We sell packing benches to small mail-order and lab-supply firms, and they keep asking for help with the lifting. I want a table-top six-axis collaborative robot arm with a gripper and two cameras, for people who work right beside it with no fence. It picks flat-topped cartons, 140 mm across or larger and up to 3 kg on top of the gripper's own weight. There's no compressed air at the benches. With the gripper pointing straight down it has to reach the bench top 500 mm from the middle of its foot, and turn at least 150° each way at the base. Joints run at 100°/s, and it should come back to the same spot within 0.2 mm. Nobody should meet bare metal or a hard edge on the moving arm. An emergency stop must not drop the carton. ISO 10218-1 applies.

It bolts to our benches: four M8 threads on a 108 x 202 mm rectangle, with two 6 mm dowels 178 mm apart on its long centreline. Keep the foot within 350 x 250 mm. There's no room for a cabinet, only for the 48 V, 600 W mains unit we already buy. The tool face should be ISO 9409-1-50-4-M6 so customers can fit their own grippers. It gets carried between benches, so I'm asking for 21 kg, gripper included. It lives indoors in a dry room.

We'd build 100 a year. It has to sell for about €28,000, so aim for €13,000 in parts and labour, and don't sink money into tooling that this volume can't repay. We have a normal machine shop with sheet metal, welding and assembly, some printers, and the usual outside firms for castings, mouldings, extrusions, forgings, upholstery, coating and circuit boards.

# The design

## Reach and torque

With the gripper pointing down, the wrist axis stands well above the bench, so the two long links do the reaching. I take 270 mm from shoulder to elbow, 315 mm from elbow to wrist, 190 mm on to the tool face and a 100 mm gripper, with the shoulder 385 mm up. The wrist axis is then 290 mm above the bench. With the shoulder at its limit of 85° the elbow stands 119 mm higher than that, and the arm reaches 269 + √(315² − 119²) = 561 mm.

The worst load is the arm stretched out level. With estimated link masses and 3 kg at the gripper's face, the shoulder holds (4.1×0.16 + 2.8×0.37 + 2.4×0.55 + 2.3×0.69 + 1×0.83 + 3×0.875) × 9.81 = 79 Nm. The same sum gives 42 Nm at the elbow and 13 Nm at the wrist. The forearm roll sees that 13 Nm when the wrist is bent square. The last joint sees about 2 Nm from an off-centre carton and the cameras.

## One drive in four sizes

A planetary gearbox with 3 arcminutes of play would let the tool face wander 0.68 mm at 775 mm, against the 0.2 mm allowed. I use hollow strain wave reducers, 100:1, bought closed with their output bearing and seals.

The shoulder takes size 25, rated 87 Nm; size 20 gives only 52. The base lifts no weight, but its output bearing carries the same moment as tilt, so it repeats that drive. The elbow takes size 20, because size 17 gives 24. Forearm and wrist take size 17, because size 14 gives 7.8. Size 14 turns the tool face.

Frameless motors sit behind them. At 80% efficiency they give 1.4×100×0.8 = 112 Nm at the two large joints, 60 Nm at the elbow and 40 Nm at the others, so the reducer sets every rating. At 100°/s a motor turns 1,667 rpm. A spring-applied brake on each motor shaft holds 150 Nm at the shoulder and 80 Nm at the elbow.

Each drive has a turned 6061 housing with the stator bonded in, a hollow 7075 motor shaft, a rear bearing flange, the brake and a round drive board. One magnetic ring reads the motor. A second, on a tube brought back from the output, reads the joint itself.

## Half-lapped joints

A fork at each pitch joint needs a second cheek and a second bearing, lined up across the drive. The reducer's crossed rollers already carry the tilting load, so the second side earns nothing. Setting the links side by side is simpler, but a size 25 drive measures 106 mm from output face to the back of its board, and the outer arm would hang about that far off centre and twist the upper arm.

I lap the joints instead. Each link has one cheek on one side of the arm's middle plane, and the next link's cheek lies on the other. Links stay in line, and each is bolted on at one bolt circle.

## Milled links

At 100 a year, casting patterns and dies would not repay themselves within the cost aim, so the links are milled from 6061, with 7075 for the elbow cheek. Roots and cheeks are separate pieces, since their bores lie at right angles. A cheek is located by a shoulder and a dowel in a slot, and held by four screws. One ring root serves both elbow and wrist. The upper arm is a single beam with a 4 mm web and zigzag ribs, which stiffen its open section against twist.

## Stops that fit the range

Hard stops stand 1° past the software limits. On the base joint, a nose 8° wide and a tooth 10° wide use up 18° of the circle and leave ±171°, enough for ±170° of travel.

The loaded arm at full speed carries about ½ × 7 × 1.745² = 11 J, rotor included. On base, shoulder and elbow a floating 7075 dog passes this to polyurethane blocks. I estimate 7 mm of give and 3.9 kN, or 203 Nm at the 52 mm radius of the two largest joints. The three light joints use hardened pins in polyurethane sleeves.

## Soft outside

A bare printed shell is light but hard to bump into. Every link therefore gets a 1.5 mm PA12 carrier, 9.5 mm of foam and 0.5 mm of synthetic leather; the cuff behind the tool face has at most 6.5 mm of foam. The ring behind the cuff is rubber, as an aluminium one would show bare metal. There are 14 carriers, all different, and injection moulds for them would break the tooling limit, so they are printed in nylon powder. The 13 foam pads do need moulds, because flat sheet would crease over their double curves; this is the main tooling I accept. The leather is cut, sewn and stretched over.

The covers' flanks lean so that neighbours would meet at about 111° at the shoulder, 115° at the elbow and 117° at the wrist. Travel up to there would crush fingers, so it ends at 85°, 85° and 90°. The wrist's gap is the narrowest: at its stop the flanks are 26° apart, and 65 mm from the axis, where they begin, that is 2×65×sin 13° = 29 mm, against the 25 mm that fingers need. The shoulder and the elbow could go a little further, but the noses of their stops have to lie between the reducer's screws. A full-speed hit squeezes the blocks of those two by 8 or 9° and still leaves the covers apart. A dry room lets me leave the gaps unsealed.

## Electronics in the foot

A column 123 mm across carries the first drive. Computer and power board sit inside it on a tray that comes out below and passes its heat to the bench. The sockets, safety relay and braking resistor stand around the column. The plate spreads to 224 mm only to bring the bench bolts outside the cover.

The stop button, which plugs into the foot and isn't in the model yet, works a bought PL e relay, which opens two switches in series in the 48 V feed and cuts the brake feed. The gripper's 24 V stays on.

## Leads through the joints

A power lead of 4.2 mm and a bus lead of 3.5 mm run from board to board. In each joint they pass a tube, 14 mm inside (9 mm at the last joint), which keeps them off the spinning shaft. Each link has its own pair with plugs, so a link can be changed without rewiring the arm. Only the bus lead goes on to the tool face.

## Gripping cartons

Fingers would need more than 140 mm of opening and free space beside each carton. Suction needs only the lid. Without compressed air I use a 24 V blower that draws 9 kPa. Inside a 108 mm seal that holds 9,000 × 0.00916 = 82 N, against 29 N of carton. The seal is 120 mm outside and fits the smallest lid. A rubber sleeve lets the end ring tilt onto it. Two small bleed holes keep cooling air moving while the carton shuts the face. The gripper's body and camera cases are printed in PETG, which needs no tooling. The cameras' cable glands are nylon, because brass ones would be bare metal.

## Assembly and service

Drives are built and run in on the bench. The arm then goes together from the base outwards, with the leads threaded as each link goes on. Covers follow, then the gripper; only the forearm's cheek cover goes on earlier, before the last drive hides its tip screw. The fuse is changed from outside, and the base covers draw off sideways over the bench bolts' heads.

## Check against the brief

- **Payload, 3 kg beyond the gripper:** met at rest with the gripper pointing down, at most (4.1×0.16 + 2.8×0.37 + 2.4×0.55 + 6.3×0.584) × 9.81 = 66 of 87 Nm at the shoulder, with the forearm level. Stretched out level it is 42 of 52 at the elbow, but 79 of 87 at the shoulder is too close for estimated masses, so the links must be weighed before release. What speeding up and braking add is still to be worked out. Each 100 mm from the gripper's face to the carton's middle adds 3 Nm, so the shoulder allows about 270 mm. With the gripper level, a deep carton peels off the seal sooner, at 82×54/29 = 153 mm, so the software carries cartons only with the gripper pointing down.
- **Reach, 500 mm with the gripper down:** met, 561 mm. Closer than about 420 mm the elbow's limit stops it standing upright on the bench, and the wrist's limit keeps it from lids higher than about 360 mm.
- **Base turn:** met, ±170°.
- **Speed, 100°/s:** to be tested; the motors must hold 1,667 rpm under load.
- **Return within 0.2 mm:** to be tested.
- **Carton size:** met, 120 mm seal. Grip on porous board is to be tested.
- **Foot:** met, about 310 x 224 mm.
- **Bench and tool face:** met; four 9 mm holes on 108 x 202 mm and two reamed 6 mm holes 178 mm apart on the long centreline, and four M6 threads on a 50 mm circle with the standard's 63 mm rim, 31.5 mm recess and 6 mm pin hole.
- **Supply:** met; the 10 A fuse limits steady draw to 480 W.
- **Mass, 21 kg:** missed. The links and gripper add up to about 24 kg.
- **No bare metal or hard edges:** missed. The links are padded, but the gripper, the camera cases and their cable glands are hard plastic, and bright screws, nuts, the pins of the blower's test header and the loose USB plugs of cameras and blower show there. Contact forces are to be tested.
- **Stop without dropping the carton:** missed. After the stop button the suction stays on, but brakes closing at full speed may shake the carton off: at the base, where pointing the gripper down leaves about 5 of the stretched arm's 7 kg m², 3×0.561×150/5 = 50 N sideways beats about 0.6×(82 − 29) = 32 N of friction. A loss of mains does drop it.
- **ISO 10218-1:** missed. Nothing safety-rated detects contact and stops the arm; the rest is to be assessed.
- **€13,000:** not costed. Printed carriers, milled links and the shared ring root serve it, but prices for the drives, the milling, the covers and the pads' moulds, and the hours of assembly, have to be added up before release.

Two weak spots remain. A full-speed hit on a large joint's stop goes from link to housing past the gear teeth, but they still have to stop the motor's rotor, so that joint must be inspected afterwards. Without power the brakes can't be opened, and freeing someone means pushing the arm through them, with about 150/0.775 = 194 N at the tool face when the shoulder has to give, gear friction and the arm's own weight aside.

Next steps, none yet in the model; all hold up its release:

1. Add the stop button and its reset button, and fit a relay with delayed paths, so the motors slow the arm before its brakes close. Such relays are usually 22.5 mm wide, and column and cover leave 19 mm, so it needs another place.
2. Add a battery that does the same without mains, then runs the blower and, from a held button, opens single brakes while a second person holds the arm up.
3. Add safety-rated contact detection, and set speeds by the force tests.
4. Pad the gripper, camera cases and glands, with their screws, nuts, pins and plugs, leaving the blower's exhaust, the hatches and the lenses free.
5. Lighten foot and links by 3 kg plus these additions, or ask the buyer whether two people may carry it.

design.py (build123d, millimetres) builds the pieces and their assembly, and ends with product, the parts list, where each made piece names the folder of its shop programs. Its other words: bodies: what moves as one, the first standing still; joins: how the copies of a body hold; joints: a tree, each at 0 in the pose drawn; flexible: thin and springy; couples: gears, screws, belts and cables; cables: drawn only; order: each copy with the way it comes from, and how far; show: about six seconds of the product at work; stands: false if it is held, hung or bolted down; mounted: what a wall, door or bench holds; yearly: how many are made in a year; spec: the ratings, loads, sizes and flows of such a product; drives: what moves each axis; tools: tool points with their payload; unit: two parts of one bought reducer or screw; tolerances: datums, sizes and fits that matter, by piece. Part 1 of 4:

FILE: design.py
"""Six-axis collaborative arm with padded covers, a suction tool and two camera heads."""

import math
from bisect import bisect
from functools import cache
from itertools import accumulate, pairwise
from typing import NamedTuple

from build123d import *


UP = (Align.CENTER, Align.CENTER, Align.MIN)
DOWN = (Align.CENTER, Align.CENTER, Align.MAX)

# ---------------------------------------------------------------- axes
SHOULDER_Z, UPPER_ARM, FOREARM, WRIST = 385, 270, 315, 190
POSE = {"base": -12.5, "shoulder": 50, "elbow": 58, "forearm": -90, "wrist": 9, "flange": 37}  # from the upright arm
RANGE = {"base": 170, "shoulder": 85, "elbow": 85, "forearm": 170, "wrist": 90, "flange": 170}  # each way; the pitch joints leave 25 mm between flanks for fingers, and their stop rings' noses lie between the screws
SPEED = 100

# A link's frame stands on its pitch axis, with +Z along the link and its own cheek at -Y.
AT_BASE = Rot(0, 0, -POSE["base"])
AT_SHOULDER = Pos(0, 0, SHOULDER_Z) * Rot(0, 180, 0)
AT_UPPER_ARM = Pos(0, 0, SHOULDER_Z) * Rot(0, POSE["shoulder"], 0) * Rot(0, 0, 180)
AT_ELBOW = AT_UPPER_ARM * Pos(0, 0, UPPER_ARM) * Rot(0, 0, 180) * Rot(0, POSE["elbow"], 0)
AT_FOREARM = AT_ELBOW * Pos(0, 0, FOREARM) * Rot(0, 0, POSE["forearm"]) * Rot(180, 0, 0)
AT_WRIST = AT_FOREARM * Rot(180, 0, 0) * Rot(0, POSE["wrist"], 0)
AT_TOOL = AT_WRIST * Pos(0, 0, WRIST) * Rot(0, 0, POSE["flange"])

# ---------------------------------------------------------------- shop sizes
PITCH = {2: 0.4, 2.5: 0.45, 3: 0.5, 4: 0.7, 5: 0.8, 6: 1.0}
CLEARANCE = {2.5: 2.9, 3: 3.4, 4: 4.5, 5: 5.5, 6: 6.6, 8: 9}
COUNTERBORE, COUNTERSINK = {3: 6.5, 4: 8, 5: 9.5, 6: 11}, {3: 7, 4: 9.2}
CAP_HEAD = {2.5: (4.5, 2), 3: (5.5, 2.5), 4: (7, 3), 5: (8.5, 4), 6: (10, 5), 8: (13, 6)}  # ISO 4762: head diameter, key
PAN_HEAD = {2.2: (4.2, 1.8), 2.5: (5, 2.1), 2.9: (5.5, 2.4), 3: (5.5, 2.4)}  # diameter, height
LEAD_IN, SLIP, BOND = 0.5, 0.04, 0.04  # chamfer; play of a pilot and of a bonded seat, on the diameter
CORNER = 6.5  # inside corners of milled pieces


def polar(radius, angle, z=0):
    return Vector(radius * math.cos(math.radians(angle)), radius * math.sin(math.radians(angle)), z)


def spaced(count, start=0):
    return [start + k * 360 / count for k in range(count)]


def bolt_circle(diameter, angles, z=0):
    return [polar(diameter / 2, a, z) for a in angles]


def sector(inner, outer, middle, half):
    """A part of a ring, that many degrees to each side of its middle."""
    with BuildSketch() as sketch:
        Circle(outer)
        if inner:
            Circle(inner, mode=Mode.SUBTRACT)
        Polygon((0, 0), *[tuple(polar(2 * outer, middle + way * half))[:2] for way in (-1, 0, 1)], align=None, mode=Mode.INTERSECT)
    return sketch.sketch


class Holes(NamedTuple):
    kind: str  # drill, tap, ream, counterbore, countersink or seat
    d: float
    depth: float
    way: tuple  # into the metal
    places: list
    through: bool = False

    @property
    def drilled(self):
        """Depth of the drill's full diameter in a blind hole."""
        return self.depth + {"tap": 1.6 * PITCH.get(self.d, 0), "ream": 0.7}.get(self.kind, 0)

    def moved(self, place):
        return self._replace(way=tuple((place * Pos(self.way)).position - place.position), places=[(place * Pos(p)).position for p in self.places])


def bore(*patterns):
    """Cuts these holes into the part that is being built."""
    for holes in patterns:
        with Locations(*[Plane(p, z_dir=holes.way) for p in holes.places]):
            if holes.kind == "countersink":
                Cone(holes.d / 2, holes.d / 2 - holes.depth, holes.depth, align=UP, mode=Mode.SUBTRACT)
            else:
                Cylinder(holes.d / 2, holes.depth, align=UP, mode=Mode.SUBTRACT)
            if holes.kind == "tap" and not holes.through:
                Cylinder((holes.d - PITCH[holes.d]) / 2, holes.drilled, align=UP, mode=Mode.SUBTRACT)
            if holes.kind == "ream" and not holes.through:
                Cylinder(holes.d / 2 - 0.1, holes.drilled, align=UP, mode=Mode.SUBTRACT)
            if holes.kind == "seat":
                Cone(holes.d / 2 + LEAD_IN, holes.d / 2, LEAD_IN, align=UP, mode=Mode.SUBTRACT)


def section_of(outside, inside, edge=0.4):
    """Half section of a turned piece from its diameters (d, z from, z to), front to back; outer corners are chamfered."""
    corners = [(d / 2, z) for d, a, b in outside for z in (a, b)] + [(d / 2, z) for d, a, b in inside[::-1] for z in (b, a)]
    points = []
    for before, here, after in zip(corners[-1:] + corners, corners, corners[1:] + corners[:1]):
        back, on = Vector(before) - Vector(here), Vector(after) - Vector(here)
        size = min(edge, 0.4 * min(back.length, on.length))
        if back.cross(on).Z > 0 and size >= 0.2:
            points += [tuple(Vector(here) + way.normalized() * size)[:2] for way in (back, on)]
        else:
            points.append(here)
    return points


def turned(outside, inside):
    """Revolves a section into the part that is being built."""
    with BuildSketch(Plane.XZ) as section:
        Polygon(*section_of(outside, inside)[::-1], align=None)
    revolve(section.sketch, Axis.Z)


# ---------------------------------------------------------------- drives
# A drive's frame: z = 0 is the seat of the reducer's flange, +Z the output side, +X the side of the harness plugs.
class Gear(NamedTuple):
    size: int
    flange_d: float
    flange_t: float
    pcd: float
    screws: int
    m: int
    body_d: float
    depth: float
    out_z: float
    length: float
    bore: float
    shaft_d: float
    out_d: float
    out_pcd: float
    out_screws: int
    out_m: int
    in_d: float
    in_pcd: float
    rated: float
    peak: float
    grams: tuple  # housing, output, input shaft
    series: str

    out_angles = property(lambda self: spaced(self.out_screws, 180 / self.out_screws))


class Motor(NamedTuple):
    d: float
    stack: float
    length: float
    gap_d: float
    bore: float
    rim: float
    torque: float
    grams: tuple  # stack, windings, rotor, brake, bearing
    bearing: tuple  # bore, outside
    shaft_bore: float
    brake_torque: float


RATIO, AIR_GAP = 100, 0.6
# Sizes 25 and 20 are of the high-torque series (as SHG-25-100 and SHG-20-100), which has the standard one's outside and 30% more rated torque.
# Size 14 has its output screws on a wide circle, clear of the tool flange's centring recess.
GEARS = {25: Gear(25, 115, 9, 102, 12, 4, 90, 27.5, 21, 55.5, 29, 35, 76, 57, 12, 4, 42, 35.5, 87, 157, (1428, 420, 200), "high-torque series"),
         20: Gear(20, 95, 8, 84, 12, 3, 74, 25.5, 19, 51.5, 21, 26, 62, 46, 8, 4, 34, 27.5, 52, 82, (938, 276, 120), "high-torque series"),
         17: Gear(17, 84, 7, 74, 12, 3, 64, 28.5, 20, 56.5, 19, 24, 54, 40, 12, 3, 32, 25.5, 24, 54, (680, 200, 120), "standard series"),
         14: Gear(14, 74, 7, 64, 8, 3, 54, 26, 19, 52.5, 14, 18, 46, 40, 8, 3, 27, 20.5, 7.8, 28, (483, 142, 74), "wide output flange")}
MOTORS = {85: Motor(85, 13, 24, 63, 51, 2.2, 1.4, (164, 168, 120, 290, 52), (50, 65), 46, 1.5),  # the two smaller rotors are ordered with a wider bore than stock, for the screws inside the shaft
          70: Motor(70, 10, 20, 51, 42, 2, 0.75, (89, 103, 62, 200, 33), (40, 52), 35, 0.8),
          60: Motor(60, 10, 19, 43, 36, 1.8, 0.5, (66, 68, 46, 140, 29), (35, 47), 31.5, 0.3)}
HOUSING_WALL, BEARING_W, REAR_FLANGE_T, SPIGOT, BRAKE_L, SHAFT_WEB, REGISTER = 5, 7, 7, 2, 12, 4, 2
MOUNT_ANGLES = (45, 105, 165, 195, 255, 315)  # uneven, so that a drive goes in one way only
BRAKE_M, BRAKE_ANGLES, STANDOFF_ANGLES = 2.5, spaced(3, 30), (90, 210, 315)
BOARD_D, BOARD_HOLE, BOARD_T, STANDOFF_PCD, STANDOFF_L = 72, 18, 1.6, 64, 8
STANDOFF_M, STANDOFF_FLATS = 2.5, {2.5: 4.5, 3: 5.5}  # their corners pass the smallest seat, and the board floats 0.35 each way on their screws
BRAKE_PILOT, SHIM = 1.4, (6, 1)  # the brake's spigot in the rear flange; a DIN 988 shim's width on the diameter, and its middle thickness
TUBE_STEP, TUBE_HEAD = 1, (4, 1.2)  # the cable tube's end is this much thinner, its head this much wider and this thick
BUSH_FLANGE, BUSH_LIP, BUSH_PLAY, BUSH_PRESS, GROMMET_PRESS = (20, 3), 0.5, 0.1, 0.15, 0.4
BUSH_CLOSURE = 0.1  # the bush's bore closes by this much as it is pressed into the board
# The boards of the largest drives pass their heat to the brake's back, through a soft pad on a bridge between two standoffs.
COOLED_SIZE, BRIDGE_R, BRIDGE_HALF, BRIDGE_NOTCH = 25, (29, 35.5), 57, 5.6  # inner and outer radius; degrees to each side; diameter round a standoff
GAP_PAD_R, GAP_PAD_HALF, GAP_PAD_T, GAP_PAD_SQUEEZE = (29.5, 35.5), 52, 2, 0.3
BRIDGE_AT, BRIDGE_H = sum(STANDOFF_ANGLES[:2]) / 2, STANDOFF_L - GAP_PAD_T + GAP_PAD_SQUEEZE
# Both encoders are nonius rings whose field dies away within 2 mm. The tracks of the two are 7 mm apart.
RING_T, RING_GAP = 1.5, 1.4  # the gap to the board leaves 0.5 over the chips
RING_CLEAR = 1  # behind the output ring's disc, to the motor's ring and shaft
OUTPUT_RING, MOTOR_RING, RING_SET_M = (34.5, 24, 8), (56, 37, 6.1), 2  # outside, hub, length; outside, bore, length
SENSORS = {"output": (13.48, 90), "motor": (24.28, -45)}  # radius that the ring's maker gives, and angle on the board
POLES = {"output": (1.5, "iC-MU150"), "motor": (1.28, "iC-MU")}  # width of a ring's poles, and the chip that is made for it
LEAD_SLOT, SLOT_R, LEAD_SUNK, LEAD_PITCH = 13, 2.5, 4.5, 1.45  # width, corners, and depth under the stator's rim
PHASE_LEAD, CONTACT_PITCH = 1.3, 2  # 0.5 mm2 in PTFE, which the motor plug's contacts take
STOP_GAP, STOP_ANGLE, STOP_PAST, STOP_EAR, BUFFER = 0.5, 9, 1, 14, 1  # a pin or a tooth meets the nose that far from its middle, and that far past the range
# The three large joints stop on a dog that floats in the link between two polyurethane blocks. A block gives 7 mm, and takes the 11 J of the loaded arm at full speed with 3.9 kN.
DOG_JOINTS, DOG_AT, TOOTH = ("base", "shoulder", "elbow"), 15, 10  # the tooth's middle with the joint straight, and its width, in degrees
DOG_W, DOG_DEPTH, DOG_PLAY, DOG_CORNER, TOOTH_CLEAR = 18, 14, 0.2, 3.5, 0.8
STOP_SPRING, STOP_SPRING_AT, STOP_PRELOAD = (11, 20), 26, 0.4  # a block's width and fitted length; arc from the dog's middle to its own; how much longer it is when free
LEAD_H = 2.4  # of an incoming lead's middle over the board
TIE_X, TIE_BAND, TIE_FLOOR, TIE_SPAN = 11.3, (2.5, 0.9), 1, 11.4  # the outgoing leads are tied there: width and thickness of the band, height of its inside, width of the pair
BRACKET_POST, BRACKET_T, BRACKET_W, BRACKET_KNEE = 6, 2.5, 5, (16.5, 8)
PLUG_SIZES = {"Power plug": (7.7, 12.1, 2), "Bus plug": (6.2, 12.8, 2), "Motor plug": (7.7, 16.1, 2), "Brake plug": (6.2, 9.8, 2),  # Molex Pico-Lock, mated
              "Supply plug": (5.2, 10.2, 18), "Arm plug": (4.5, 13.9, 8), "Stop plug": (4.5, 17.9, 8), "Computer plug": (4.5, 21.9, 8)}  # XT30 and JST PH, upright and mated
PLUG_PITCH, PLUG_HOLE = 5, 1.8  # of a supply plug's two pins
PLUGS = {"power in": ("Power plug", 28.4, 7, 0), "power out": ("Power plug", 17.8, 7, 180), "bus in": ("Bus plug", 28.8, -7.7, 0), "bus out": ("Bus plug", 17.2, -7.7, 180),
         "motor": ("Motor plug", -30.4, 0, 180), "brake": ("Brake plug", -25, -18, 216)}  # x and y on the drive board, and the way that its mouth faces


class Drive(NamedTuple):
    gear: Gear
    motor: Motor
    collar: float  # length of the housing's flange
    collar_d: float
    mount_m: int
    web: float  # of the link under the output screws
    tube: tuple  # outside and bore of the cable tube
    pin: tuple = ()  # diameter and length of a small joint's stop pin
    stop_screws: int = 0  # how many of the reducer's screws hold the stop block

    housing_d = property(lambda self: self.motor.d + 2 * HOUSING_WALL)
    mount_pcd = property(lambda self: self.housing_d + self.mount_m + 5)
    rear_pcd = property(lambda self: self.motor.d + HOUSING_WALL)
    tube_end = property(lambda self: self.tube[0] - TUBE_STEP)
    stop_at = property(lambda self: 180 + 180 / self.gear.screws)  # between two of the reducer's screws
    stop_room = property(lambda self: self.gear.out_z - REGISTER - self.gear.flange_t - STOP_GAP)
    dog_r = property(lambda self: self.gear.pcd / 2 + 1)
    pin_out = property(lambda self: self.stop_room - self.gear.m)  # it passes over the screw heads
    pin_depth = property(lambda self: self.pin[1] - self.pin_out)
    input_z = property(lambda self: self.gear.out_z + 1 - self.gear.length)
    stack_z = property(lambda self: -self.gear.depth - 2 - (self.motor.length - self.motor.stack) / 2)
    end_z = property(lambda self: -self.gear.depth - 2 - self.motor.length - 3)
    brake_z = property(lambda self: self.end_z - REAR_FLANGE_T)
    back_z = property(lambda self: self.brake_z - BRAKE_L)
    board_z = property(lambda self: self.back_z - STANDOFF_L)
    ring_z = property(lambda self: self.board_z + RING_GAP)
    lead_z = property(lambda self: self.board_z - BOARD_T - LEAD_H)


SIZES = {25: Drive(GEARS[25], MOTORS[85], 20, 116, 5, 8.5, (17, 14)), 20: Drive(GEARS[20], MOTORS[70], 16, 98, 4, 8.5, (17, 14)),
         17: Drive(GEARS[17], MOTORS[60], 15, 88, 4, 8, (17, 14), (5, 16), 4), 14: Drive(GEARS[14], MOTORS[60], 15, 88, 4, 6, (12, 9), (4, 12), 4)}
DRIVES = {"base": SIZES[25], "shoulder": SIZES[25], "elbow": SIZES[20], "forearm": SIZES[17], "wrist": SIZES[17], "flange": SIZES[14]}
PITCH_JOINTS = ("shoulder", "elbow", "wrist")


def stop_angles(joint):
    """Where the stop pins stand on the output, from the drive's +X, with the joint straight."""
    angle = RANGE[joint] + STOP_PAST + STOP_ANGLE
    return [DRIVES[joint].stop_at + way * angle for way in ((1, -1) if joint in PITCH_JOINTS else (1,))]


def stop_holes(drive):
    """The block's origin is under its nose, on the reducer's bolt circle; +X points away from the joint's axis."""
    gear = drive.gear
    angles = [((drive.stop_screws - 1) / 2 - k) * 360 / gear.screws for k in range(drive.stop_screws)]
    seats = [p - (gear.pcd / 2, 0, 0) for p in bolt_circle(gear.pcd, angles, gear.m)]
    return {"screws": Holes("drill", CLEARANCE[gear.m], gear.m, (0, 0, -1), seats, True), "heads": Holes("countersink", COUNTERSINK[gear.m], 0.7 * gear.m, (0, 0, -1), seats)}


def make_stop_block(drive):
    """Lies under enough of the reducer's screws to hold the drive's peak torque by friction; each side of its nose is hollowed to the buffer."""
    radius, width, buffer_d = drive.gear.pcd / 2, drive.gear.pcd - drive.gear.body_d - 0.6, drive.pin[0] + 2 * BUFFER
    first, *_, last = [(p.X, p.Y) for p in stop_holes(drive)["screws"].places]
    touch = polar(radius, STOP_ANGLE) + polar(0.2, STOP_ANGLE + 90) - (radius, 0, 0)
    with BuildLine() as middle:
        ThreePointArc(first, (0, 0), last)
    with BuildSketch() as wings:
        SlotArc(middle.wire(), width)
    with BuildPart() as block:
        extrude(wings.sketch, drive.gear.m, (0, 0, 1))
        with BuildSketch():
            add(wings.sketch)
            Rectangle(2 * width, 2 * touch.Y - 0.5 * buffer_d, mode=Mode.INTERSECT)
            with Locations((touch.X, touch.Y), (touch.X, -touch.Y)):
                Circle(buffer_d / 2 + 0.2, mode=Mode.SUBTRACT)
        extrude(amount=drive.stop_room)
        bore(*stop_holes(drive).values())
    return block.part


def stop_ring_holes(gear):
    seats = bolt_circle(gear.pcd, spaced(gear.screws), gear.flange_t + gear.m)
    return {"screws": Holes("drill", CLEARANCE[gear.m], gear.m, (0, 0, -1), seats, True), "heads": Holes("countersink", COUNTERSINK[gear.m], 0.7 * gear.m, (0, 0, -1), seats)}


def make_stop_ring(joint):
    """Lies under all the reducer's screws, whose friction holds twice what the blocks pass on. A roll joint has one nose for both ends of its range."""
    drive, reach = DRIVES[joint], RANGE[joint] + STOP_PAST + STOP_ANGLE
    gear = drive.gear
    inner, outer = gear.body_d / 2 + 0.3, gear.flange_d / 2
    with BuildPart() as ring:
        tube(2 * outer, 2 * inner, gear.flange_t, gear.flange_t + gear.m)
        with BuildSketch(Plane.XY.offset(gear.flange_t)):
            add([sector(inner, outer, DOG_AT + way * reach, STOP_ANGLE - TOOTH / 2) for way in ((1, -1) if joint in PITCH_JOINTS else (1,))])
        extrude(amount=drive.stop_room)
        bore(*stop_ring_holes(gear).values())
    return ring.part


def at_dog(drive):
    """On the link's face, with +X through the dog."""
    return Pos(0, 0, drive.gear.out_z - REGISTER) * Rot(0, 0, DOG_AT)


def spring_seats(drive):
    return [Rot(0, 0, way * math.degrees(STOP_SPRING_AT / drive.dog_r)) * Pos(drive.dog_r - 0.6, 0) for way in (1, -1)]


def dog_outline(drive, past, play, corner):
    """An arc whose ends lie square to the blocks, that far past their middles."""
    with BuildSketch() as outline:
        add(sector(drive.dog_r - DOG_W / 2 + play, drive.dog_r + DOG_W / 2 - play, 0, 60))
        with Locations(*[seat * Pos(0, way * (past + 30)) for way, seat in zip((1, -1), spring_seats(drive))]):
            Rectangle(40, 60, mode=Mode.SUBTRACT)
    return round_corners(outline.sketch, 0, corner)


def dog_pocket(drive):
    return at_dog(drive) * Solid.extrude(dog_outline(drive, STOP_SPRING[1] / 2, 0, DOG_CORNER), (0, 0, DOG_DEPTH))


def dog_ear(drive, middle):
    """The metal round that pocket."""
    return sector(0, drive.dog_r + DOG_W / 2 + HUB_WALL, middle, math.degrees((STOP_SPRING_AT + STOP_SPRING[1] / 2 + 1.5 * HUB_WALL) / drive.dog_r))


def make_stop_dog(drive):
    with BuildPart() as dog:
        extrude(dog_outline(drive, -STOP_SPRING[1] / 2, DOG_PLAY, 1), DOG_DEPTH, (0, 0, 1))
        extrude(sector(drive.gear.body_d / 2 + TOOTH_CLEAR + DOG_PLAY, drive.gear.flange_d / 2, 0, TOOTH / 2), drive.pin_out + STOP_GAP - TOOTH_CLEAR, (0, 0, -1))
    return dog.part


def housing_sizes(drive):
    gear, motor = drive.gear, drive.motor
    floor = -gear.depth - 0.8
    return ([(drive.collar_d, 0, -drive.collar), (drive.housing_d - SLIP, -drive.collar, drive.end_z)],
            [(gear.body_d + SLIP / 2, 0, floor), (motor.d - 2 * motor.rim + 2, floor, drive.stack_z), (motor.d + BOND, drive.stack_z, drive.end_z)])


def housing_holes(drive):
    gear = drive.gear
    return {"gear": Holes("tap", gear.m, 8.5, (0, 0, -1), bolt_circle(gear.pcd, spaced(gear.screws))),
            "mount": Holes("tap", drive.mount_m, drive.collar, (0, 0, -1), bolt_circle(drive.mount_pcd, MOUNT_ANGLES), True),
            "rear": Holes("tap", BRAKE_M, 7, (0, 0, 1), bolt_circle(drive.rear_pcd, BRAKE_ANGLES, drive.end_z))}


def make_drive_housing(drive):
    with BuildPart() as housing:
        turned(*housing_sizes(drive))
        bore(*housing_holes(drive).values())
    return housing.part


def shaft_sizes(drive):
    gear, motor = drive.gear, drive.motor
    rotor_z, bearing_z, last = drive.stack_z + 2, drive.end_z + SPIGOT, drive.ring_z + RING_T + RING_CLEAR
    return ([(motor.bore + 2, rotor_z + 2, rotor_z), (motor.bore - BOND, rotor_z, bearing_z), (motor.bearing[0] - BOND, bearing_z, bearing_z - BEARING_W - 0.5), (motor.bearing[0] - 1 - BOND, bearing_z - BEARING_W - 0.5, last)],
            [(gear.in_d + SLIP / 2, rotor_z + 2, drive.input_z), (gear.bore, drive.input_z, drive.input_z - SHAFT_WEB), (motor.shaft_bore, drive.input_z - SHAFT_WEB, last)])


def shaft_holes(drive):
    return {"input": Holes("drill", CLEARANCE[3], SHAFT_WEB, (0, 0, -1), bolt_circle(drive.gear.in_pcd, spaced(6), drive.input_z), True)}


def make_motor_shaft(drive):
    with BuildPart() as shaft:
        turned(*shaft_sizes(drive))
        bore(*shaft_holes(drive).values())
    return shaft.part


def rear_flange_sizes(motor):
    """Its z = 0 seats on the housing's end. The bearing is bonded where the shaft puts it, 0.4 off the lip, so it takes no thrust from the reducer's own."""
    lip = SPIGOT - BEARING_W - 0.4
    return ([(motor.d, SPIGOT, 0), (motor.d + 2 * HOUSING_WALL - 0.5, 0, -REAR_FLANGE_T)], [(motor.bearing[1] + SLIP / 2, SPIGOT, lip), (motor.bearing[1] - 4, lip, -REAR_FLANGE_T)])


def rear_flange_holes(motor):
    return {"screws": Holes("drill", CLEARANCE[BRAKE_M], REAR_FLANGE_T, (0, 0, 1), bolt_circle(motor.d + HOUSING_WALL, BRAKE_ANGLES, -REAR_FLANGE_T), True)}


def lead_slot(floor):
    """Cuts the way for the leads into the part that is being built. In it they lie inside the housing's diameter while the drive is pushed into its link."""
    with BuildSketch() as slot:
        with Locations((-floor, 0)):
            RectangleRounded(20, LEAD_SLOT, SLOT_R, align=(Align.MAX, Align.CENTER))
    extrude(slot.sketch, 20, both=True, mode=Mode.SUBTRACT)


def make_rear_flange(motor):
    with BuildPart() as flange:
        turned(*rear_flange_sizes(motor))
        bore(*rear_flange_holes(motor).values())
        lead_slot(motor.d / 2 - LEAD_SUNK)
    return flange.part


def tube_seat(drive):
    """z of the face that the cable tube's head sits on; in the tool flange the head is sunk flush with the recess."""
    return drive.gear.out_z + (FLANGE_T - ISO_RECESS[1] - TUBE_HEAD[1] if drive.gear.size == 14 else drive.web)


def tube_sizes(drive):
    (d, inside), seat, shoulder = drive.tube, tube_seat(drive), drive.ring_z + OUTPUT_RING[2] + SHIM[1]
    top, end = seat + TUBE_HEAD[1], drive.board_z + BUSH_LIP
    return [(d + TUBE_HEAD[0], top, seat), (d - BOND, seat, shoulder), (drive.tube_end - BOND, shoulder, end)], [(inside, top, end)]


def make_cable_tube(drive):
    """Turns with the output, lines the motor shaft and brings the output's angle back to the board, where it runs in the tube bush.
    The encoder ring sits on a shim against its shoulder. The shim is picked in steps of 0.1, by a depth gauge laid on the standoffs, to give RING_GAP within 0.05.
    The ring is set with medium-strength compound, and is drawn off cold to part link and drive."""
    with BuildPart() as tube:
        turned(*tube_sizes(drive))
    return tube.part


def bush_sizes(drive):
    flange_d, length = BUSH_FLANGE
    return [(flange_d, length, 0), (BOARD_HOLE + BUSH_PRESS, 0, -BOARD_T)], [(drive.tube_end - BOND + BUSH_PLAY + BUSH_CLOSURE, length, -BUSH_LIP), (drive.tube[1] - 0.4, -BUSH_LIP, -BOARD_T)]


def make_tube_bush(drive):
    """Carries the cable tube's end, centres the board on it, and keeps the leads off its turning edge."""
    with BuildPart() as bush:
        turned(*bush_sizes(drive))
    return bush.part


def make_drive_board():
    with BuildPart() as board:
        Cylinder(BOARD_D / 2, BOARD_T, align=UP)
        Hole(BOARD_HOLE / 2)
        with Locations(*bolt_circle(STANDOFF_PCD, [-a for a in STANDOFF_ANGLES])):
            Hole(1.6)
    return board.part


def make_heat_bridge():
    """Bonded with heat-conducting epoxy. Its hollowed ends lie round the standoffs, which keep it off the motor's encoder ring."""
    with BuildPart() as bridge:
        with BuildSketch():
            add(sector(*BRIDGE_R, 0, BRIDGE_HALF))
            with Locations(*bolt_circle(STANDOFF_PCD, [a - BRIDGE_AT for a in STANDOFF_ANGLES[:2]])):
                Circle(BRIDGE_NOTCH / 2, mode=Mode.SUBTRACT)
        extrude(amount=BRIDGE_H)
    return bridge.part


def bracket_holes():
    """In the board's frame, with z = 0 on its top."""
    return bolt_circle(STANDOFF_PCD, [-a for a in STANDOFF_ANGLES[::2]], BRACKET_POST + BRACKET_T)


def make_lead_bracket():
    """Spans two standoffs. The leads are tied under its tongue, which takes their twist before it reaches the plugs."""
    (first, last), (x, y), top = [(p.X, p.Y) for p in bracket_holes()], BRACKET_KNEE, BRACKET_POST + BRACKET_T
    neck = TIE_BAND[0] + 0.6
    with BuildPart() as bracket:
        with BuildSketch(Plane.XY.offset(BRACKET_POST)):
            for a, b in pairwise((first, (x, -y), (x, y), last)):
                SlotCenterPoint((Vector(a) + Vector(b)) / 2, b, BRACKET_W)
            with Locations((TIE_X - neck / 2, 0)):
                Rectangle(x - TIE_X, TIE_SPAN, align=(Align.MIN, Align.CENTER))
                Rectangle(1.5, TIE_SPAN + 3, align=(Align.MAX, Align.CENTER))  # keeps the tie on
            with Locations(first, last):
                Circle(BRACKET_W / 2 + 0.7)
                Circle(1.6, mode=Mode.SUBTRACT)
        extrude(amount=BRACKET_T)
        for _, d, _, side in HARNESS:
            with Locations((TIE_X, -math.copysign(TIE_SPAN / 4, side), top)):
                Box(neck, TIE_SPAN / 2, top - TIE_FLOOR - d, align=DOWN)
    return bracket.part


def output_holes(joint):
    """What a link needs to sit on a reducer's output, in the drive's frame; the link's face is REGISTER below the output's."""
    drive = DRIVES[joint]
    gear, face = drive.gear, drive.gear.out_z
    return {"register": Holes("seat", gear.out_d + SLIP / 2, REGISTER, (0, 0, 1), [Vector(0, 0, face - REGISTER)]),
            "nose": Holes("counterbore", gear.shaft_d + 3, 2, (0, 0, 1), [Vector(0, 0, face)]),
            "tube": Holes("ream", drive.tube[0], tube_seat(drive) - face - 2, (0, 0, 1), [Vector(0, 0, face + 2)], True),
            "screws": Holes("drill", CLEARANCE[gear.out_m], drive.web, (0, 0, 1), bolt_circle(gear.out_pcd, gear.out_angles, face), True),
            **({"pins": Holes("ream", drive.pin[0] + BOND / 2, drive.pin_depth, (0, 0, 1), bolt_circle(gear.pcd, stop_angles(joint), face - REGISTER))} if drive.pin else {})}


def mount_holes(drive, thickness):
    """What a link needs to hold a drive, in the drive's frame."""
    return {"housing": Holes("seat", drive.housing_d, thickness, (0, 0, -1), [Vector(0, 0, -drive.collar)], True),
            "mount": Holes("drill", CLEARANCE[drive.mount_m], thickness, (0, 0, -1), bolt_circle(drive.mount_pcd, MOUNT_ANGLES, -drive.collar), True)}


def placed(patterns, place):
    return {name: holes.moved(place) for name, holes in patterns.items()}


# ---------------------------------------------------------------- links
RING_Y = -3  # the face that carries a pitch drive, just on the cheek's side of the middle plane
ROOT_H, ROOT_ROWS, EAR_T, DOWEL = 25, (6, 19), 8, (4, 12)
DOWEL_SLOT = (5.5, 4.02)  # in a cheek: the shoulder places it along the link, the dowel only across
J1_OUTPUT, J4_SEAT, FLANGE_T = 122, 179, 11  # below the shoulder axis; from the elbow axis; ahead of the last reducer


def pitch_drive(drive, z=0, toward_root=1):
    """A pitch drive in the link that holds it: the output looks away from the cheek, the plugs toward the root."""
    return Plane((0, RING_Y + drive.collar, z), x_dir=(0, 0, toward_root), z_dir=(0, 1, 0)).location


def pitch_output(drive):
    """The same drive, as the link on its output sees it with the joint straight."""
    return Plane((0, -RING_Y - drive.collar, 0), x_dir=(0, 0, -1), z_dir=(0, -1, 0)).location


def roll_drive(seat):
    return Plane((0, 0, seat), x_dir=(0, -1, 0), z_dir=(0, 0, 1)).location


def roll_output(drive, face):
    return Plane((0, 0, face + drive.gear.out_z), x_dir=(0, 1, 0), z_dir=(0, 0, -1)).location


class Foot(NamedTuple):
    """Where a cheek is screwed to the flat of its root, against a shoulder and on a dowel."""
    z: float  # the shoulder
    y: float  # the flat
    outer: float  # y of the cheek's outside
    half: float  # width
    screw_x: float
    m: int
    length: int  # of the screws

    grip = property(lambda self: self.y - self.outer - self.m - 0.4)


J4_OUTPUT = FOREARM - J4_SEAT - GEARS[17].out_z
J6_SEAT = WRIST - FLANGE_T - GEARS[14].out_z
FEET = {"shoulder": Foot(J1_OUTPUT - ROOT_H, -42, -54, 33, 24, 6, 16), "forearm": Foot(J4_OUTPUT - ROOT_H, -33, -43, 23, 16, 5, 12),
        "elbow": Foot(J4_SEAT - SIZES[17].collar - ROOT_H, -43, -52, 24, 11.5, 5, 12), "wrist": Foot(J6_SEAT - SIZES[14].collar - ROOT_H, -43, -52, 18, 11.5, 5, 12)}
ROOT_DRIVE = {"shoulder": "base", "forearm": "forearm"}  # the roll joint whose output a root sits on
HELD_DRIVE = {"shoulder": "shoulder", "forearm": "wrist"}  # the pitch joint that its cheek holds
CHEEK_RING = {"shoulder": 22, "forearm": 17, "upper arm": 20}
CHEEK_WINDOW = {"shoulder": (34, 68, 92), "forearm": (20, 56, 86), "elbow": (32, 80, 106), "wrist": (32, 65, 90)}  # width, z from, z to: the harness goes through, and a roll drive's plugs are mated through it
CHEEK_BELLY = {"elbow": (32, 66, 87), "wrist": (27, 52, 73)}  # half width beside that window, and the z between which it widens
CHEEK_NECK = {"shoulder": 31, "forearm": 20, "elbow": 24, "wrist": 20.5}  # half width, where the cover draws in
HUB_WALL, DRIVE_SIDE = 4, -38  # round a reducer's output; y of a cheek beside a roll drive
BEAM_HALF, BEAM_Y, BEAM_WALL, BEAM_WEB, BEAM_BAYS = 29, -54, 5, (-27, -31), (67, 212)
HUB_SCREW_Y = -48  # of the cover screw in a hub
CLIP_Z, CLIP_X, CLIP_T = {"upper arm": (52, 137), "elbow": (48,), "wrist": (38,)}, 12, 1.2


def foot_screws(link):
    foot = FEET[link]
    return [(way * foot.screw_x, foot.z + row) for row in ROOT_ROWS for way in (1, -1)]


def foot_holes(link):
    foot = FEET[link]
    thick = foot.y - foot.outer
    return {"foot": Holes("drill", CLEARANCE[foot.m], thick, (0, 1, 0), [Vector(x, foot.outer, z) for x, z in foot_screws(link)], True),
            "heads": Holes("counterbore", COUNTERBORE[foot.m], thick - foot.grip, (0, 1, 0), [Vector(x, foot.outer, z) for x, z in foot_screws(link)])}


def dowel_slot(link):
    foot = FEET[link]
    with BuildPart() as slot:
        with BuildSketch(at_y(foot.y)):
            with Locations((0, foot.z + ROOT_H / 2)):
                SlotOverall(*DOWEL_SLOT, rotation=90)
        extrude(amount=foot.y - foot.outer)
    return slot.part


def root_holes(link):
    foot, (ear_x, ear_y, ear_z) = FEET[link], SKINS[link].ear
    ring = link not in ROOT_DRIVE
    return {"foot": Holes("tap", foot.m, 11.5 if ring else foot.length - foot.grip + 1.6, (0, 1, 0), [Vector(x, foot.y, z) for x, z in foot_screws(link)], ring),
            "dowel": Holes("ream", DOWEL[0], 9.5, (0, 1, 0), [Vector(0, foot.y, foot.z + ROOT_H / 2)], True),
            "ears": Holes("drill", SHELL_HOLE, EAR_T, (0, 1, 0), [Vector(way * ear_x, ear_y, ear_z) for way in (1, -1)], True)}


def round_corners(sketch, inside=CORNER, outside=3):
    """The sketch with its corners rounded: the inside ones for the cutter."""
    face = sketch.face()
    for hollow, radius in ((True, inside), (False, outside)):
        share = {v: sum(face.is_inside(Vector(v) + polar(0.2, a)) for a in spaced(36, 3)) for v in face.vertices()}
        corners = [v for v, n in share.items() if (n > 19 if hollow else n < 17)]
        face = face.fillet_2d(radius, corners) if corners and radius else face
    return face


def at_y(y):
    """A sketch plane across the pitch axis: its x and y are the link's x and z, and it extrudes toward -Y."""
    return Plane.XZ.offset(-y)


def stop_ears(places):
    with BuildSketch() as ears:
        for x, y in places:
            SlotCenterPoint((x / 2, y / 2), (x, y), STOP_EAR)
    return ears.sketch


def root_output(link):
    """The roll drive under a root. The first is turned so that its dog lies opposite the cheek, between the cover's screws."""
    return roll_output(DRIVES[ROOT_DRIVE[link]], FEET[link].z + ROOT_H) * Rot(0, 0, -DOG_AT * (ROOT_DRIVE[link] in DOG_JOINTS))


def output_root_holes(link):
    joint = ROOT_DRIVE[link]
    drive = DRIVES[joint]
    return {**placed(output_holes(joint), root_output(link)), **root_holes(link),
            "pocket": Holes("counterbore", pocket_d(drive.gear), ROOT_H - drive.web, (0, 0, 1), [Vector(0, 0, FEET[link].z)])}


def make_output_root(link):
    """Foot of the shoulder or the forearm, on the output of a roll joint."""
    foot, drive, (ear_x, ear_y, ear_z) = FEET[link], DRIVES[ROOT_DRIVE[link]], SKINS[link].ear
    face = foot.z + ROOT_H + REGISTER
    with BuildSketch() as core:
        Circle(drive.gear.out_d / 2 + HUB_WALL)
        Rectangle(2 * foot.half, -foot.y, align=(Align.CENTER, Align.MAX))
    with BuildSketch() as lugs:
        add(core.sketch)
        with Locations((0, ear_y + EAR_T / 2)):
            Rectangle(2 * ear_x + 9, EAR_T)
        add(stop_ears((p.X, p.Y) for p in output_root_holes(link)["pins"].places) if drive.pin else dog_ear(drive, 90))
    with BuildPart() as root:
        extrude(Plane.XY.offset(foot.z) * round_corners(lugs.sketch, 3.5, 2), face - foot.z, (0, 0, 1))
        with BuildSketch(Plane.XY.offset(foot.z)):  # ears and lug stand lower than the core
            Rectangle(200, 200)
            add(round_corners(core.sketch, 3.5, 2), mode=Mode.SUBTRACT)
        extrude(amount=ear_z - 8 - foot.z, mode=Mode.SUBTRACT)
        if not drive.pin:
            add(root_output(link) * dog_pocket(drive), mode=Mode.SUBTRACT)
        bore(*output_root_holes(link).values())
    return root.part


def ring_root_holes():
    """In the elbow's frame; the wrist takes the same piece."""
    return {**placed(mount_holes(SIZES[17], ROOT_H), roll_drive(J4_SEAT)), **root_holes("elbow")}


def make_ring_root():
    """Holds a roll drive at the end of the elbow's or the wrist's cheek."""
    foot, (ear_x, ear_y, _) = FEET["elbow"]._replace(half=FEET["wrist"].half), SKINS["elbow"].ear
    with BuildSketch() as outline:
        Circle(SIZES[17].collar_d / 2)
        Rectangle(2 * foot.half, -foot.y, align=(Align.CENTER, Align.MAX))
        with Locations((0, ear_y + EAR_T / 2)):
            Rectangle(2 * ear_x + 8, EAR_T)
        with Locations((0, foot.y)):
            Rectangle(100, 10, align=(Align.CENTER, Align.MAX), mode=Mode.SUBTRACT)
    with BuildPart() as ring:
        extrude(Plane.XY.offset(foot.z) * round_corners(outline.sketch, 3.5, 0), ROOT_H, (0, 0, 1))
        bore(*ring_root_holes().values())
    return ring.part


def window(link, y):
    width, start, end = CHEEK_WINDOW[link]
    with BuildSketch(at_y(y)) as sketch:
        with Locations((0, (start + end) / 2)):
            RectangleRounded(width, end - start, CORNER)
    return sketch.sketch


def step(y_from, y_to, z_from, z_to):
    """Takes a step across the whole width out of the part that is being built."""
    with Locations((0, (y_from + y_to) / 2, (z_from + z_to) / 2)):
        Box(200, abs(y_to - y_from), z_to - z_from, mode=Mode.SUBTRACT)


def pocket_d(gear):
    return gear.out_pcd + 2 * gear.out_m + 3


def tip_hole(link):
    """For the screw that holds a cover at the tip of its cheek: in the ring round a drive, or in the hub on an output."""
    if link == "elbow":  # under the dog's pocket
        return Holes("tap", 3, 7.5, (0, 0, 1), [Vector(0, HUB_SCREW_Y, -DRIVES[link].dog_r - DOG_W / 2 - HUB_WALL)])
    if link == "wrist":
        gear = DRIVES[link].gear
        outside, inside, y = gear.out_d + 2 * HUB_WALL, pocket_d(gear), HUB_SCREW_Y
    else:
        drive = DRIVES[HELD_DRIVE.get(link, "elbow")]
        outside, inside, y = drive.collar_d, drive.housing_d, SCREW_Y
    z, way = (UPPER_ARM, 1) if link == "upper arm" else (0, -1)
    return Holes("tap", 3, (outside - inside) / 2 + 0.5, (0, 0, -way), [Vector(0, y, z + way * outside / 2)], True)


def drive_cheek_holes(link):
    drive = DRIVES[HELD_DRIVE[link]]
    return {**placed(mount_holes(drive, CHEEK_RING[link]), pitch_drive(drive)), **foot_holes(link), "cover": tip_hole(link)}


def make_drive_cheek(link):
    """Cheek of the shoulder or the forearm: a ring that holds the pitch drive, on two legs."""
    foot, drive = FEET[link], DRIVES[HELD_DRIVE[link]]
    with BuildSketch() as outline:
        Circle(drive.collar_d / 2)
        side = [(CHEEK_NECK[link], 0), (CHEEK_NECK[link], foot.z - 22), (foot.half, foot.z), (foot.half, foot.z + ROOT_H)]
        Polygon(*side, *[(-x, z) for x, z in side[::-1]], align=None)
    with BuildPart() as cheek:
        extrude(at_y(RING_Y) * round_corners(outline.sketch), RING_Y - foot.outer, (0, -1, 0))
        step(RING_Y - CHEEK_RING[link], foot.outer, -100, drive.collar_d / 2 + 2)
        step(RING_Y, foot.y, foot.z, foot.z + ROOT_H)
        extrude(window(link, RING_Y), RING_Y - foot.outer, mode=Mode.SUBTRACT)
        add(dowel_slot(link), mode=Mode.SUBTRACT)
        bore(*drive_cheek_holes(link).values())
    return cheek.part


def output_face(drive):
    """y of a link's hub face on a pitch joint."""
    return -(RING_Y + drive.collar + drive.gear.out_z - REGISTER)


def hub_holes(joint, outer):
    drive = DRIVES[joint]
    return {**placed(output_holes(joint), pitch_output(drive)),
            "pocket": Holes("counterbore", pocket_d(drive.gear), output_face(drive) - REGISTER - drive.web - outer, (0, 1, 0), [Vector(0, outer, 0)])}


def clip_holes(link, outer):
    return Holes("tap", 3, 7, (0, 1, 0), [Vector(CLIP_X, outer, z) for z in CLIP_Z[link]])


def output_cheek_holes(link):
    return {**hub_holes(link, FEET[link].outer), **foot_holes(link), "clips": clip_holes(link, FEET[link].outer), "cover": tip_hole(link)}


def hub(joint):
    """Outline of a link on a pitch joint's output, with an ear for its dog or for each stop pin."""
    drive = DRIVES[joint]
    with BuildSketch() as outline:
        Circle(drive.gear.out_d / 2 + HUB_WALL)
        add(stop_ears((p.X, p.Z) for p in output_holes(joint)["pins"].moved(pitch_output(drive)).places) if drive.pin else dog_ear(drive, DOG_AT - 90))
    return outline.sketch


def make_output_cheek(link):
    """Cheek of the elbow link or the wrist: a hub on the pitch joint's output, and an arm that passes beside the roll drive."""
    foot, drive = FEET[link], DRIVES[link]
    roll = DRIVES["forearm" if link == "elbow" else "flange"]
    leads = foot.z + ROOT_H + roll.collar + roll.lead_z - 7
    belly, start, end = CHEEK_BELLY[link]
    with BuildSketch() as outline:
        add(hub(link))
        side = [(CHEEK_NECK[link], 0), (CHEEK_NECK[link], start), (belly, end), (belly, CHEEK_WINDOW[link][2]), (foot.half, foot.z), (foot.half, foot.z + ROOT_H - 0.5)]
        Polygon(*side, *[(-x, z) for x, z in side[::-1]], align=None)
    with BuildPart() as cheek:
        extrude(at_y(output_face(drive)) * round_corners(outline.sketch, CORNER, 2), output_face(drive) - foot.outer, (0, -1, 0))
        step(0, DRIVE_SIDE, leads - 3, foot.z + ROOT_H)
        step(0, foot.y, foot.z, foot.z + ROOT_H)
        extrude(window(link, 0), -foot.outer, mode=Mode.SUBTRACT)
        add(dowel_slot(link), mode=Mode.SUBTRACT)
        if not drive.pin:
            add(pitch_output(drive) * dog_pocket(drive), mode=Mode.SUBTRACT)
        bore(*output_cheek_holes(link).values())
    return cheek.part


def beam_holes():
    elbow, (ear_x, _, ear_z) = DRIVES["elbow"], SKINS["upper arm"].ear
    return {**hub_holes("shoulder", BEAM_Y), **placed(mount_holes(elbow, CHEEK_RING["upper arm"]), pitch_drive(elbow, UPPER_ARM, -1)),
            "clips": clip_holes("upper arm", BEAM_Y),
            "ears": Holes("drill", SHELL_HOLE, EAR_T, (0, -1, 0), [Vector(way * ear_x, RING_Y, ear_z) for way in (1, -1)], True),
            "cover": tip_hole("upper arm")}


def beam_pockets():
    """Triangles between a zigzag of ribs, which keeps the open section from twisting."""
    (start, end), x = BEAM_BAYS, BEAM_HALF - BEAM_WALL
    middle = CLIP_Z["upper arm"][1]
    with BuildSketch() as pockets:
        for a, b, way in ((start, middle - 5, 1), (middle + 5, end, -1)):
            with BuildSketch(mode=Mode.PRIVATE) as bay:
                with Locations((0, (a + b) / 2)):
                    Rectangle(2 * x, b - a)
                    Rectangle(200, BEAM_WALL, rotation=way * math.degrees(math.atan2(b - a, 2 * x)), mode=Mode.SUBTRACT)
            add([face.fillet_2d(CORNER, face.vertices()) for face in bay.faces()])
    return pockets.sketch


def make_beam():
    """The upper arm: a hub on the shoulder's output, a ribbed girder, and the ring that holds the elbow drive."""
    shoulder, elbow, (ear_x, _, ear_z) = DRIVES["shoulder"], DRIVES["elbow"], SKINS["upper arm"].ear
    with BuildSketch() as girder:
        add(hub("shoulder"))
        Rectangle(2 * BEAM_HALF, UPPER_ARM, align=(Align.CENTER, Align.MIN))
        with Locations((0, UPPER_ARM)):
            Circle(elbow.collar_d / 2)
    with BuildSketch() as eared:
        add(girder.sketch)
        with Locations((0, ear_z)):
            Rectangle(2 * ear_x + 10, 12)
    with BuildPart() as beam:
        extrude(at_y(RING_Y) * round_corners(girder.sketch), RING_Y - BEAM_Y, (0, -1, 0))
        extrude(at_y(RING_Y) * round_corners(eared.sketch), EAR_T, (0, -1, 0))
        step(0, output_face(shoulder), -100, shoulder.collar_d / 2 + 4)
        step(RING_Y - CHEEK_RING["upper arm"], BEAM_Y, BEAM_BAYS[1] + BEAM_WALL, UPPER_ARM + 100)
        extrude(at_y(RING_Y) * beam_pockets(), RING_Y - BEAM_WEB[0], (0, -1, 0), mode=Mode.SUBTRACT)
        extrude(at_y(BEAM_WEB[1]) * beam_pockets(), BEAM_WEB[1] - BEAM_Y, (0, -1, 0), mode=Mode.SUBTRACT)
        add(pitch_output(shoulder) * dog_pocket(shoulder), mode=Mode.SUBTRACT)
        bore(*beam_holes().values())
    return beam.part


# Tool face to ISO 9409-1-50-4-M6, with z = 0 on it
ISO_PCD, ISO_RIM, ISO_RECESS, ISO_PIN = 50, 63, (31.5, 6), 6
PILOT_L, LAND_D, CUFF_FLOOR = 6.2, 72, 2.5  # a coupling's collar of 6 goes over the pilot: land, cuff and screws lie level behind it
FLANGE_D, FLANGE_RIM_Z, CUFF_PCD = 90, -PILOT_L - CUFF_FLOOR, 83
ON_FLANGE = Pos(0, 0, J6_SEAT - WRIST) * roll_drive(0)


def flange_sizes():
    drive, gear = SIZES[14], GEARS[14]
    back, seat = -FLANGE_T - REGISTER, -ISO_RECESS[1] - TUBE_HEAD[1]
    return ([(ISO_RIM - SLIP / 2, 0, -PILOT_L), (LAND_D, -PILOT_L, FLANGE_RIM_Z), (FLANGE_D, FLANGE_RIM_Z, back)],
            [(ISO_RECESS[0], 0, -ISO_RECESS[1]), (drive.tube[0] + TUBE_HEAD[0] + 0.1, -ISO_RECESS[1], seat), (drive.tube[0], seat, 2 - FLANGE_T),
             (gear.shaft_d + 3, 2 - FLANGE_T, -FLANGE_T), (gear.out_d + SLIP / 2, -FLANGE_T, back)])


def flange_holes():
    output = placed(output_holes("flange"), ON_FLANGE)
    heads = [Vector(p.X, p.Y, 0) for p in output["screws"].places]
    return {"screws": output["screws"], "pins": output["pins"], "heads": Holes("counterbore", 6, FLANGE_T - SIZES[14].web, (0, 0, -1), heads),
            "tool": Holes("tap", 6, FLANGE_T + REGISTER, (0, 0, -1), bolt_circle(ISO_PCD, spaced(4, 45)), True),
            "tool pin": Holes("ream", ISO_PIN, 6, (0, 0, -1), bolt_circle(ISO_PCD, [0])),
            "cuff": Holes("tap", 3, FLANGE_T + REGISTER + FLANGE_RIM_Z, (0, 0, -1), bolt_circle(CUFF_PCD, spaced(3), FLANGE_RIM_Z), True)}


def make_tool_flange():
    with BuildPart() as flange:
        turned(*flange_sizes())
        bore(*flange_holes().values())
    return flange.part


# ---------------------------------------------------------------- base
PLATE_T, PLATE_SIDE = 10, ((106, 36), (86, 70), (64, 112), (-64, 112), (-86, 70), (-128, 48))  # half of the outline
BOLT_AT, WASHER_T, TABLE_PIN_X = (54, 101), 1.6, 0  # four M8 bolts into the table, outside the cover, and two dowels
COLUMN_D, COLUMN_BORE, COLUMN_FOOT, COLUMN_PCD, COLUMN_TOP = 123, 116, (140, 12), 131, 14
COLUMN_WINDOW, WINDOW_Z = 25, 78  # one at the back for the sockets' leads, one in front for the resistor's
RESISTOR, RESISTOR_X, RESISTOR_FEET = (16, 50, 16), 89, [(10.7, 19.8), (-10.7, -19.8)]  # it gives the braking energy to the base plate
J1_SEAT = SHOULDER_Z - J1_OUTPUT - GEARS[25].out_z
COLUMN_Z = J1_SEAT - SIZES[25].collar
J1_IN_BASE = Plane((0, 0, J1_SEAT), x_dir=polar(1, 90 - DOG_AT), z_dir=(0, 0, 1)).location
DECK = PLATE_T + SPIGOT  # the floor inside the column
TRAY_HOLE, TRAY_PLAY, TRAY_PCD, TRAY_EAR, TRAY_SINK = 108, 0.6, 124, (14, 5), 3.2  # the electronics come out below on a tray
COMPUTER, COMPUTER_SCREWS = (85, 56, 20), [(-30, 31.5), (30, -31.5)]
POWER_BOARD, POWER_CORNER, POWER_HOLES, POWER_POST = (74, 84), 6, [(x, y) for x in (-20, 20) for y in (-37, 37)], 25
POWER_PLUGS = {"supply": ("Supply plug", -32, -12, 0), "stop": ("Stop plug", -32, 16, 0), "arm power": ("Supply plug", 8, 36, 90), "arm bus": ("Arm plug", -7.5, 36, 90),
               "computer": ("Computer plug", 32, -16, 0), "resistor": ("Supply plug", 32, 12, 0)}  # x, y, turn
PANEL_X, PANEL_SIZE, PANEL_T, PANEL_FOOT, PANEL_BEND = -128, (84, 64), 2, 40, 2
PANEL_SCREWS, SOCKET_HOLE = [(-96, -30), (-96, 30)], 16.3

SOCKETS = {"Supply socket": (-27, 58), "Fuse holder": (-27, 28), "Network socket": (0, 28), "Signal socket": (0, 58), "Stop socket": (27, 58), "Release button": (27, 28)}  # y, z
RELAY, RELAY_AT, RELAY_SCREW_X = (99, 12.5, 114), (0, 69.5, 30), 61  # the safety relay stands beside the column, with its rail's top there
DIN_RAIL, RAIL_SUNK, HOLDER_WALL, HOLDER_FOOT = (35, 27, 1), 3.5, 2, 3  # top hat rail to EN 60715: width, neck, flange


def plate_holes():
    up = (0, 0, 1)
    bolts = [Vector(a * BOLT_AT[0], b * BOLT_AT[1], PLATE_T) for a in (1, -1) for b in (1, -1)]
    return {"bolts": Holes("drill", CLEARANCE[8], PLATE_T, (0, 0, -1), bolts, True),
            "table pins": Holes("ream", 6, PLATE_T, (0, 0, -1), [Vector(TABLE_PIN_X, b * (BOLT_AT[1] - 12), PLATE_T) for b in (1, -1)], True),
            "column": Holes("drill", CLEARANCE[5], PLATE_T, up, bolt_circle(COLUMN_PCD, spaced(8, 22.5)), True),
            "heads": Holes("counterbore", COUNTERBORE[5], 5.4, up, bolt_circle(COLUMN_PCD, spaced(8, 22.5))),
            "tray": Holes("tap", 3, PLATE_T - TRAY_EAR[1], up, bolt_circle(TRAY_PCD, spaced(4), TRAY_EAR[1]), True),
            "panel": Holes("tap", 3, PLATE_T, (0, 0, -1), [Vector(x, y, PLATE_T) for x, y in PANEL_SCREWS], True),
            "relay": Holes("tap", 3, PLATE_T, (0, 0, -1), [Vector(way * RELAY_SCREW_X, RELAY_AT[1], PLATE_T) for way in (1, -1)], True),
            "resistor": Holes("tap", 3, PLATE_T, (0, 0, -1), [Vector(RESISTOR_X + x, y, PLATE_T) for x, y in RESISTOR_FEET], True)}


def tray_outline(play, eared):
    with BuildSketch() as outline:
        Circle((TRAY_HOLE - play) / 2)
        for angle in (0, 90)[:2 * eared]:
            SlotCenterToCenter(TRAY_PCD, TRAY_EAR[0] - play, rotation=angle)
    return round_corners(outline.sketch, CORNER, 0) if eared else outline.sketch


def tray_holes():
    seats = bolt_circle(TRAY_PCD, spaced(4))
    return {"screws": Holes("drill", CLEARANCE[3], TRAY_EAR[1], (0, 0, 1), seats, True), "heads": Holes("counterbore", COUNTERBORE[3], TRAY_SINK, (0, 0, 1), seats),
            "inside": Holes("tap", 3, 7.5, (0, 0, -1), [Vector(x, y, DECK) for x, y in COMPUTER_SCREWS + POWER_HOLES])}


def make_tray():
    """Carries the computer and the power board, and takes their heat to the table."""
    with BuildPart() as tray:
        extrude(tray_outline(TRAY_PLAY, False), DECK)
        extrude(tray_outline(TRAY_PLAY, True), TRAY_EAR[1], (0, 0, 1))
        bore(*tray_holes().values())
    return tray.part


def make_base_plate():
    with BuildPart() as plate:
        with BuildSketch() as outline:
            Polygon(*PLATE_SIDE, *[(x, -y) for x, y in PLATE_SIDE[::-1]], align=None)
            fillet(outline.vertices(), 8)
        extrude(amount=PLATE_T)
        Cylinder((COLUMN_BORE - 2 * SLIP) / 2, DECK, align=UP)  # centres the column
        extrude(tray_outline(0, False), DECK, mode=Mode.SUBTRACT)
        extrude(tray_outline(0, True), TRAY_EAR[1], (0, 0, 1), mode=Mode.SUBTRACT)
        bore(*plate_holes().values())
    return plate.part


def column_sizes():
    return ([(COLUMN_D, COLUMN_Z, PLATE_T + COLUMN_FOOT[1]), (COLUMN_FOOT[0], PLATE_T + COLUMN_FOOT[1], PLATE_T)],
            [(SIZES[25].housing_d, COLUMN_Z, COLUMN_Z - COLUMN_TOP), (COLUMN_BORE, COLUMN_Z - COLUMN_TOP, PLATE_T)])


def column_holes():
    wall = (COLUMN_D - COLUMN_BORE) / 2
    holes = {"mount": mount_holes(SIZES[25], COLUMN_TOP)["mount"].moved(J1_IN_BASE),
             "foot": Holes("tap", 5, COLUMN_FOOT[1], (0, 0, 1), plate_holes()["column"].moved(Pos(0, 0, PLATE_T)).places, True),
             **{name: Holes("drill", COLUMN_WINDOW, wall + 2, (-way, 0, 0), [Vector(way * COLUMN_D / 2, 0, WINDOW_Z)], True) for name, way in (("back window", -1), ("front window", 1))}}
    for angle, z in BASE_SCREWS:
        for a in (angle, -angle):
            holes[f"cover {a}, {z}"] = Holes("tap", 3, wall + 0.2, tuple(polar(-1, a)), [polar(COLUMN_D / 2, a, z)], True)
    return holes


def make_column():
    with BuildPart() as column:
        turned(*column_sizes())
        bore(*column_holes().values())
    return column.part


def make_socket_panel():
    width, height = PANEL_SIZE
    with BuildPart() as panel:
        with BuildSketch(Plane.XZ) as side:
            with Locations((PANEL_X, PLATE_T)):
                Rectangle(PANEL_FOOT, PANEL_T, align=(Align.MIN, Align.MIN))
                Rectangle(PANEL_T, height, align=(Align.MIN, Align.MIN))
            fillet(side.vertices().sort_by_distance((PANEL_X + PANEL_T, PLATE_T + PANEL_T))[0], PANEL_BEND)
            fillet(side.vertices().sort_by_distance((PANEL_X, PLATE_T))[0], PANEL_BEND + PANEL_T)
        extrude(amount=width / 2, both=True)
        bore(Holes("drill", SOCKET_HOLE, PANEL_T, (1, 0, 0), [Vector(PANEL_X, y, z) for y, z in SOCKETS.values()]),
             Holes("drill", CLEARANCE[3], PANEL_T, (0, 0, 1), [Vector(x, y, PLATE_T) for x, y in PANEL_SCREWS]))
    return panel.part


def rail_section(play=0):
    width, neck, flange = DIN_RAIL
    with BuildSketch(Plane.XZ) as section:
        Rectangle(width, flange, align=(Align.CENTER, Align.MAX))
        Rectangle(neck + play, RAIL_SUNK, align=(Align.CENTER, Align.MAX))
    return section.sketch


def make_relay_holder():
    """A bridge over the column's foot, with a length of rail between end stops for the safety relay"""
    length, width = 2 * RELAY_SCREW_X - 10, RELAY[1] + PRINT_PLAY
    floor, feet = PLATE_T - RELAY_AT[2], (Align.CENTER, Align.MIN)
    with BuildPart() as holder:
        with BuildSketch(at_y(width / 2 + HOLDER_WALL)):
            with Locations((0, floor)):
                Rectangle(length, -floor - RAIL_SUNK, align=feet)
                Rectangle(2 * RELAY_SCREW_X + 9, HOLDER_FOOT, align=feet)
                Rectangle(length - 4 * HOLDER_WALL, COLUMN_FOOT[1], align=feet, mode=Mode.SUBTRACT)
        extrude(amount=width + 2 * HOLDER_WALL)
        extrude(rail_section(), width / 2, both=True)
        with Locations((0, 0, -RAIL_SUNK)), GridLocations(RELAY[0] * 0.7, width + HOLDER_WALL, 2, 2):
            Box(RELAY[0] * 0.25, HOLDER_WALL, 15, align=UP)
        with Locations((0, -RELAY_AT[1], 0)):
            Hole(COLUMN_D / 2 + 1)
        with GridLocations(2 * RELAY_SCREW_X, 0, 2, 1):
            Hole(SHELL_HOLE / 2)
    return holder.part


def make_power_board():
    with BuildPart() as board:
        with BuildSketch():
            RectangleRounded(*POWER_BOARD, POWER_CORNER)
            with Locations(*POWER_HOLES):
                Circle(1.6, mode=Mode.SUBTRACT)
        extrude(amount=BOARD_T)
        with Locations(*[Pos(x, y) * Rot(0, 0, turn) for plug, x, y, turn in POWER_PLUGS.values() if plug == "Supply plug"]):
            with GridLocations(0, PLUG_PITCH, 1, 2):
                Hole(PLUG_HOLE / 2)
    return board.part


# ---------------------------------------------------------------- skin
PAD, LEATHER, CARRIER = 10, 0.5, 1.5  # foam with its leather, the leather alone, and the shell under both
CREASE = 12  # how crisply the flat of a side profile runs into the round body
NECK_R, BLEND_DEPTH = 10, 70  # of the side profile, where a cheek ends; it grows with the depth, and at this one by the blend
PILLOW = 5  # edge radius of a pad at a roll seam
PAD_DRAFT = 1.5
TOPSTITCH, STITCH_DEPTH, PIPING_DEPTH, FURROW_ANGLE = 3.5, 0.4, 1, 110  # a row of stitches runs that far from a panel's seam; the furrows that it and a piped seam draw
SPLIT = {0: 1.5, LEATHER: 1.5 + LEATHER, PAD: 0.2, PAD + CARRIER: -1}  # where each layer's face leaves the middle plane
OVERRUN = {0: 0, LEATHER: -LEATHER, PAD: 1.5, PAD + CARRIER: 2.5}  # and how far it runs past a roll seam
CHEEK_GAP, SCOOP_GAP, EDGING, LIP = 4, 5, 6, 69
SCOOP_WALL_FROM = {"wrist": 36}  # it clears the last drive's plugs; the others begin at the gap


class Skin(NamedTuple):
    radius: float  # of the cheek
    crown: float  # its rim falls away by this times the square of the depth
    flare: tuple  # half angle of the side profile beyond each cheek's neck
    neighbours: tuple  # whose cheeks turn in its scoops
    rows: tuple  # z, half width and half depth of the oval that the side profile is cut from
    panels: tuple  # seam of each grey panel: z, depth from the middle plane
    screws: tuple  # z of the cover screws, and x of the tongue that takes them
    ear: tuple  # x, y, z of the two hidden screws that hold the cheek's shell to the link
    blend: float = 0  # thickens the foam at the neck, which draws the cheek's face out to a teardrop
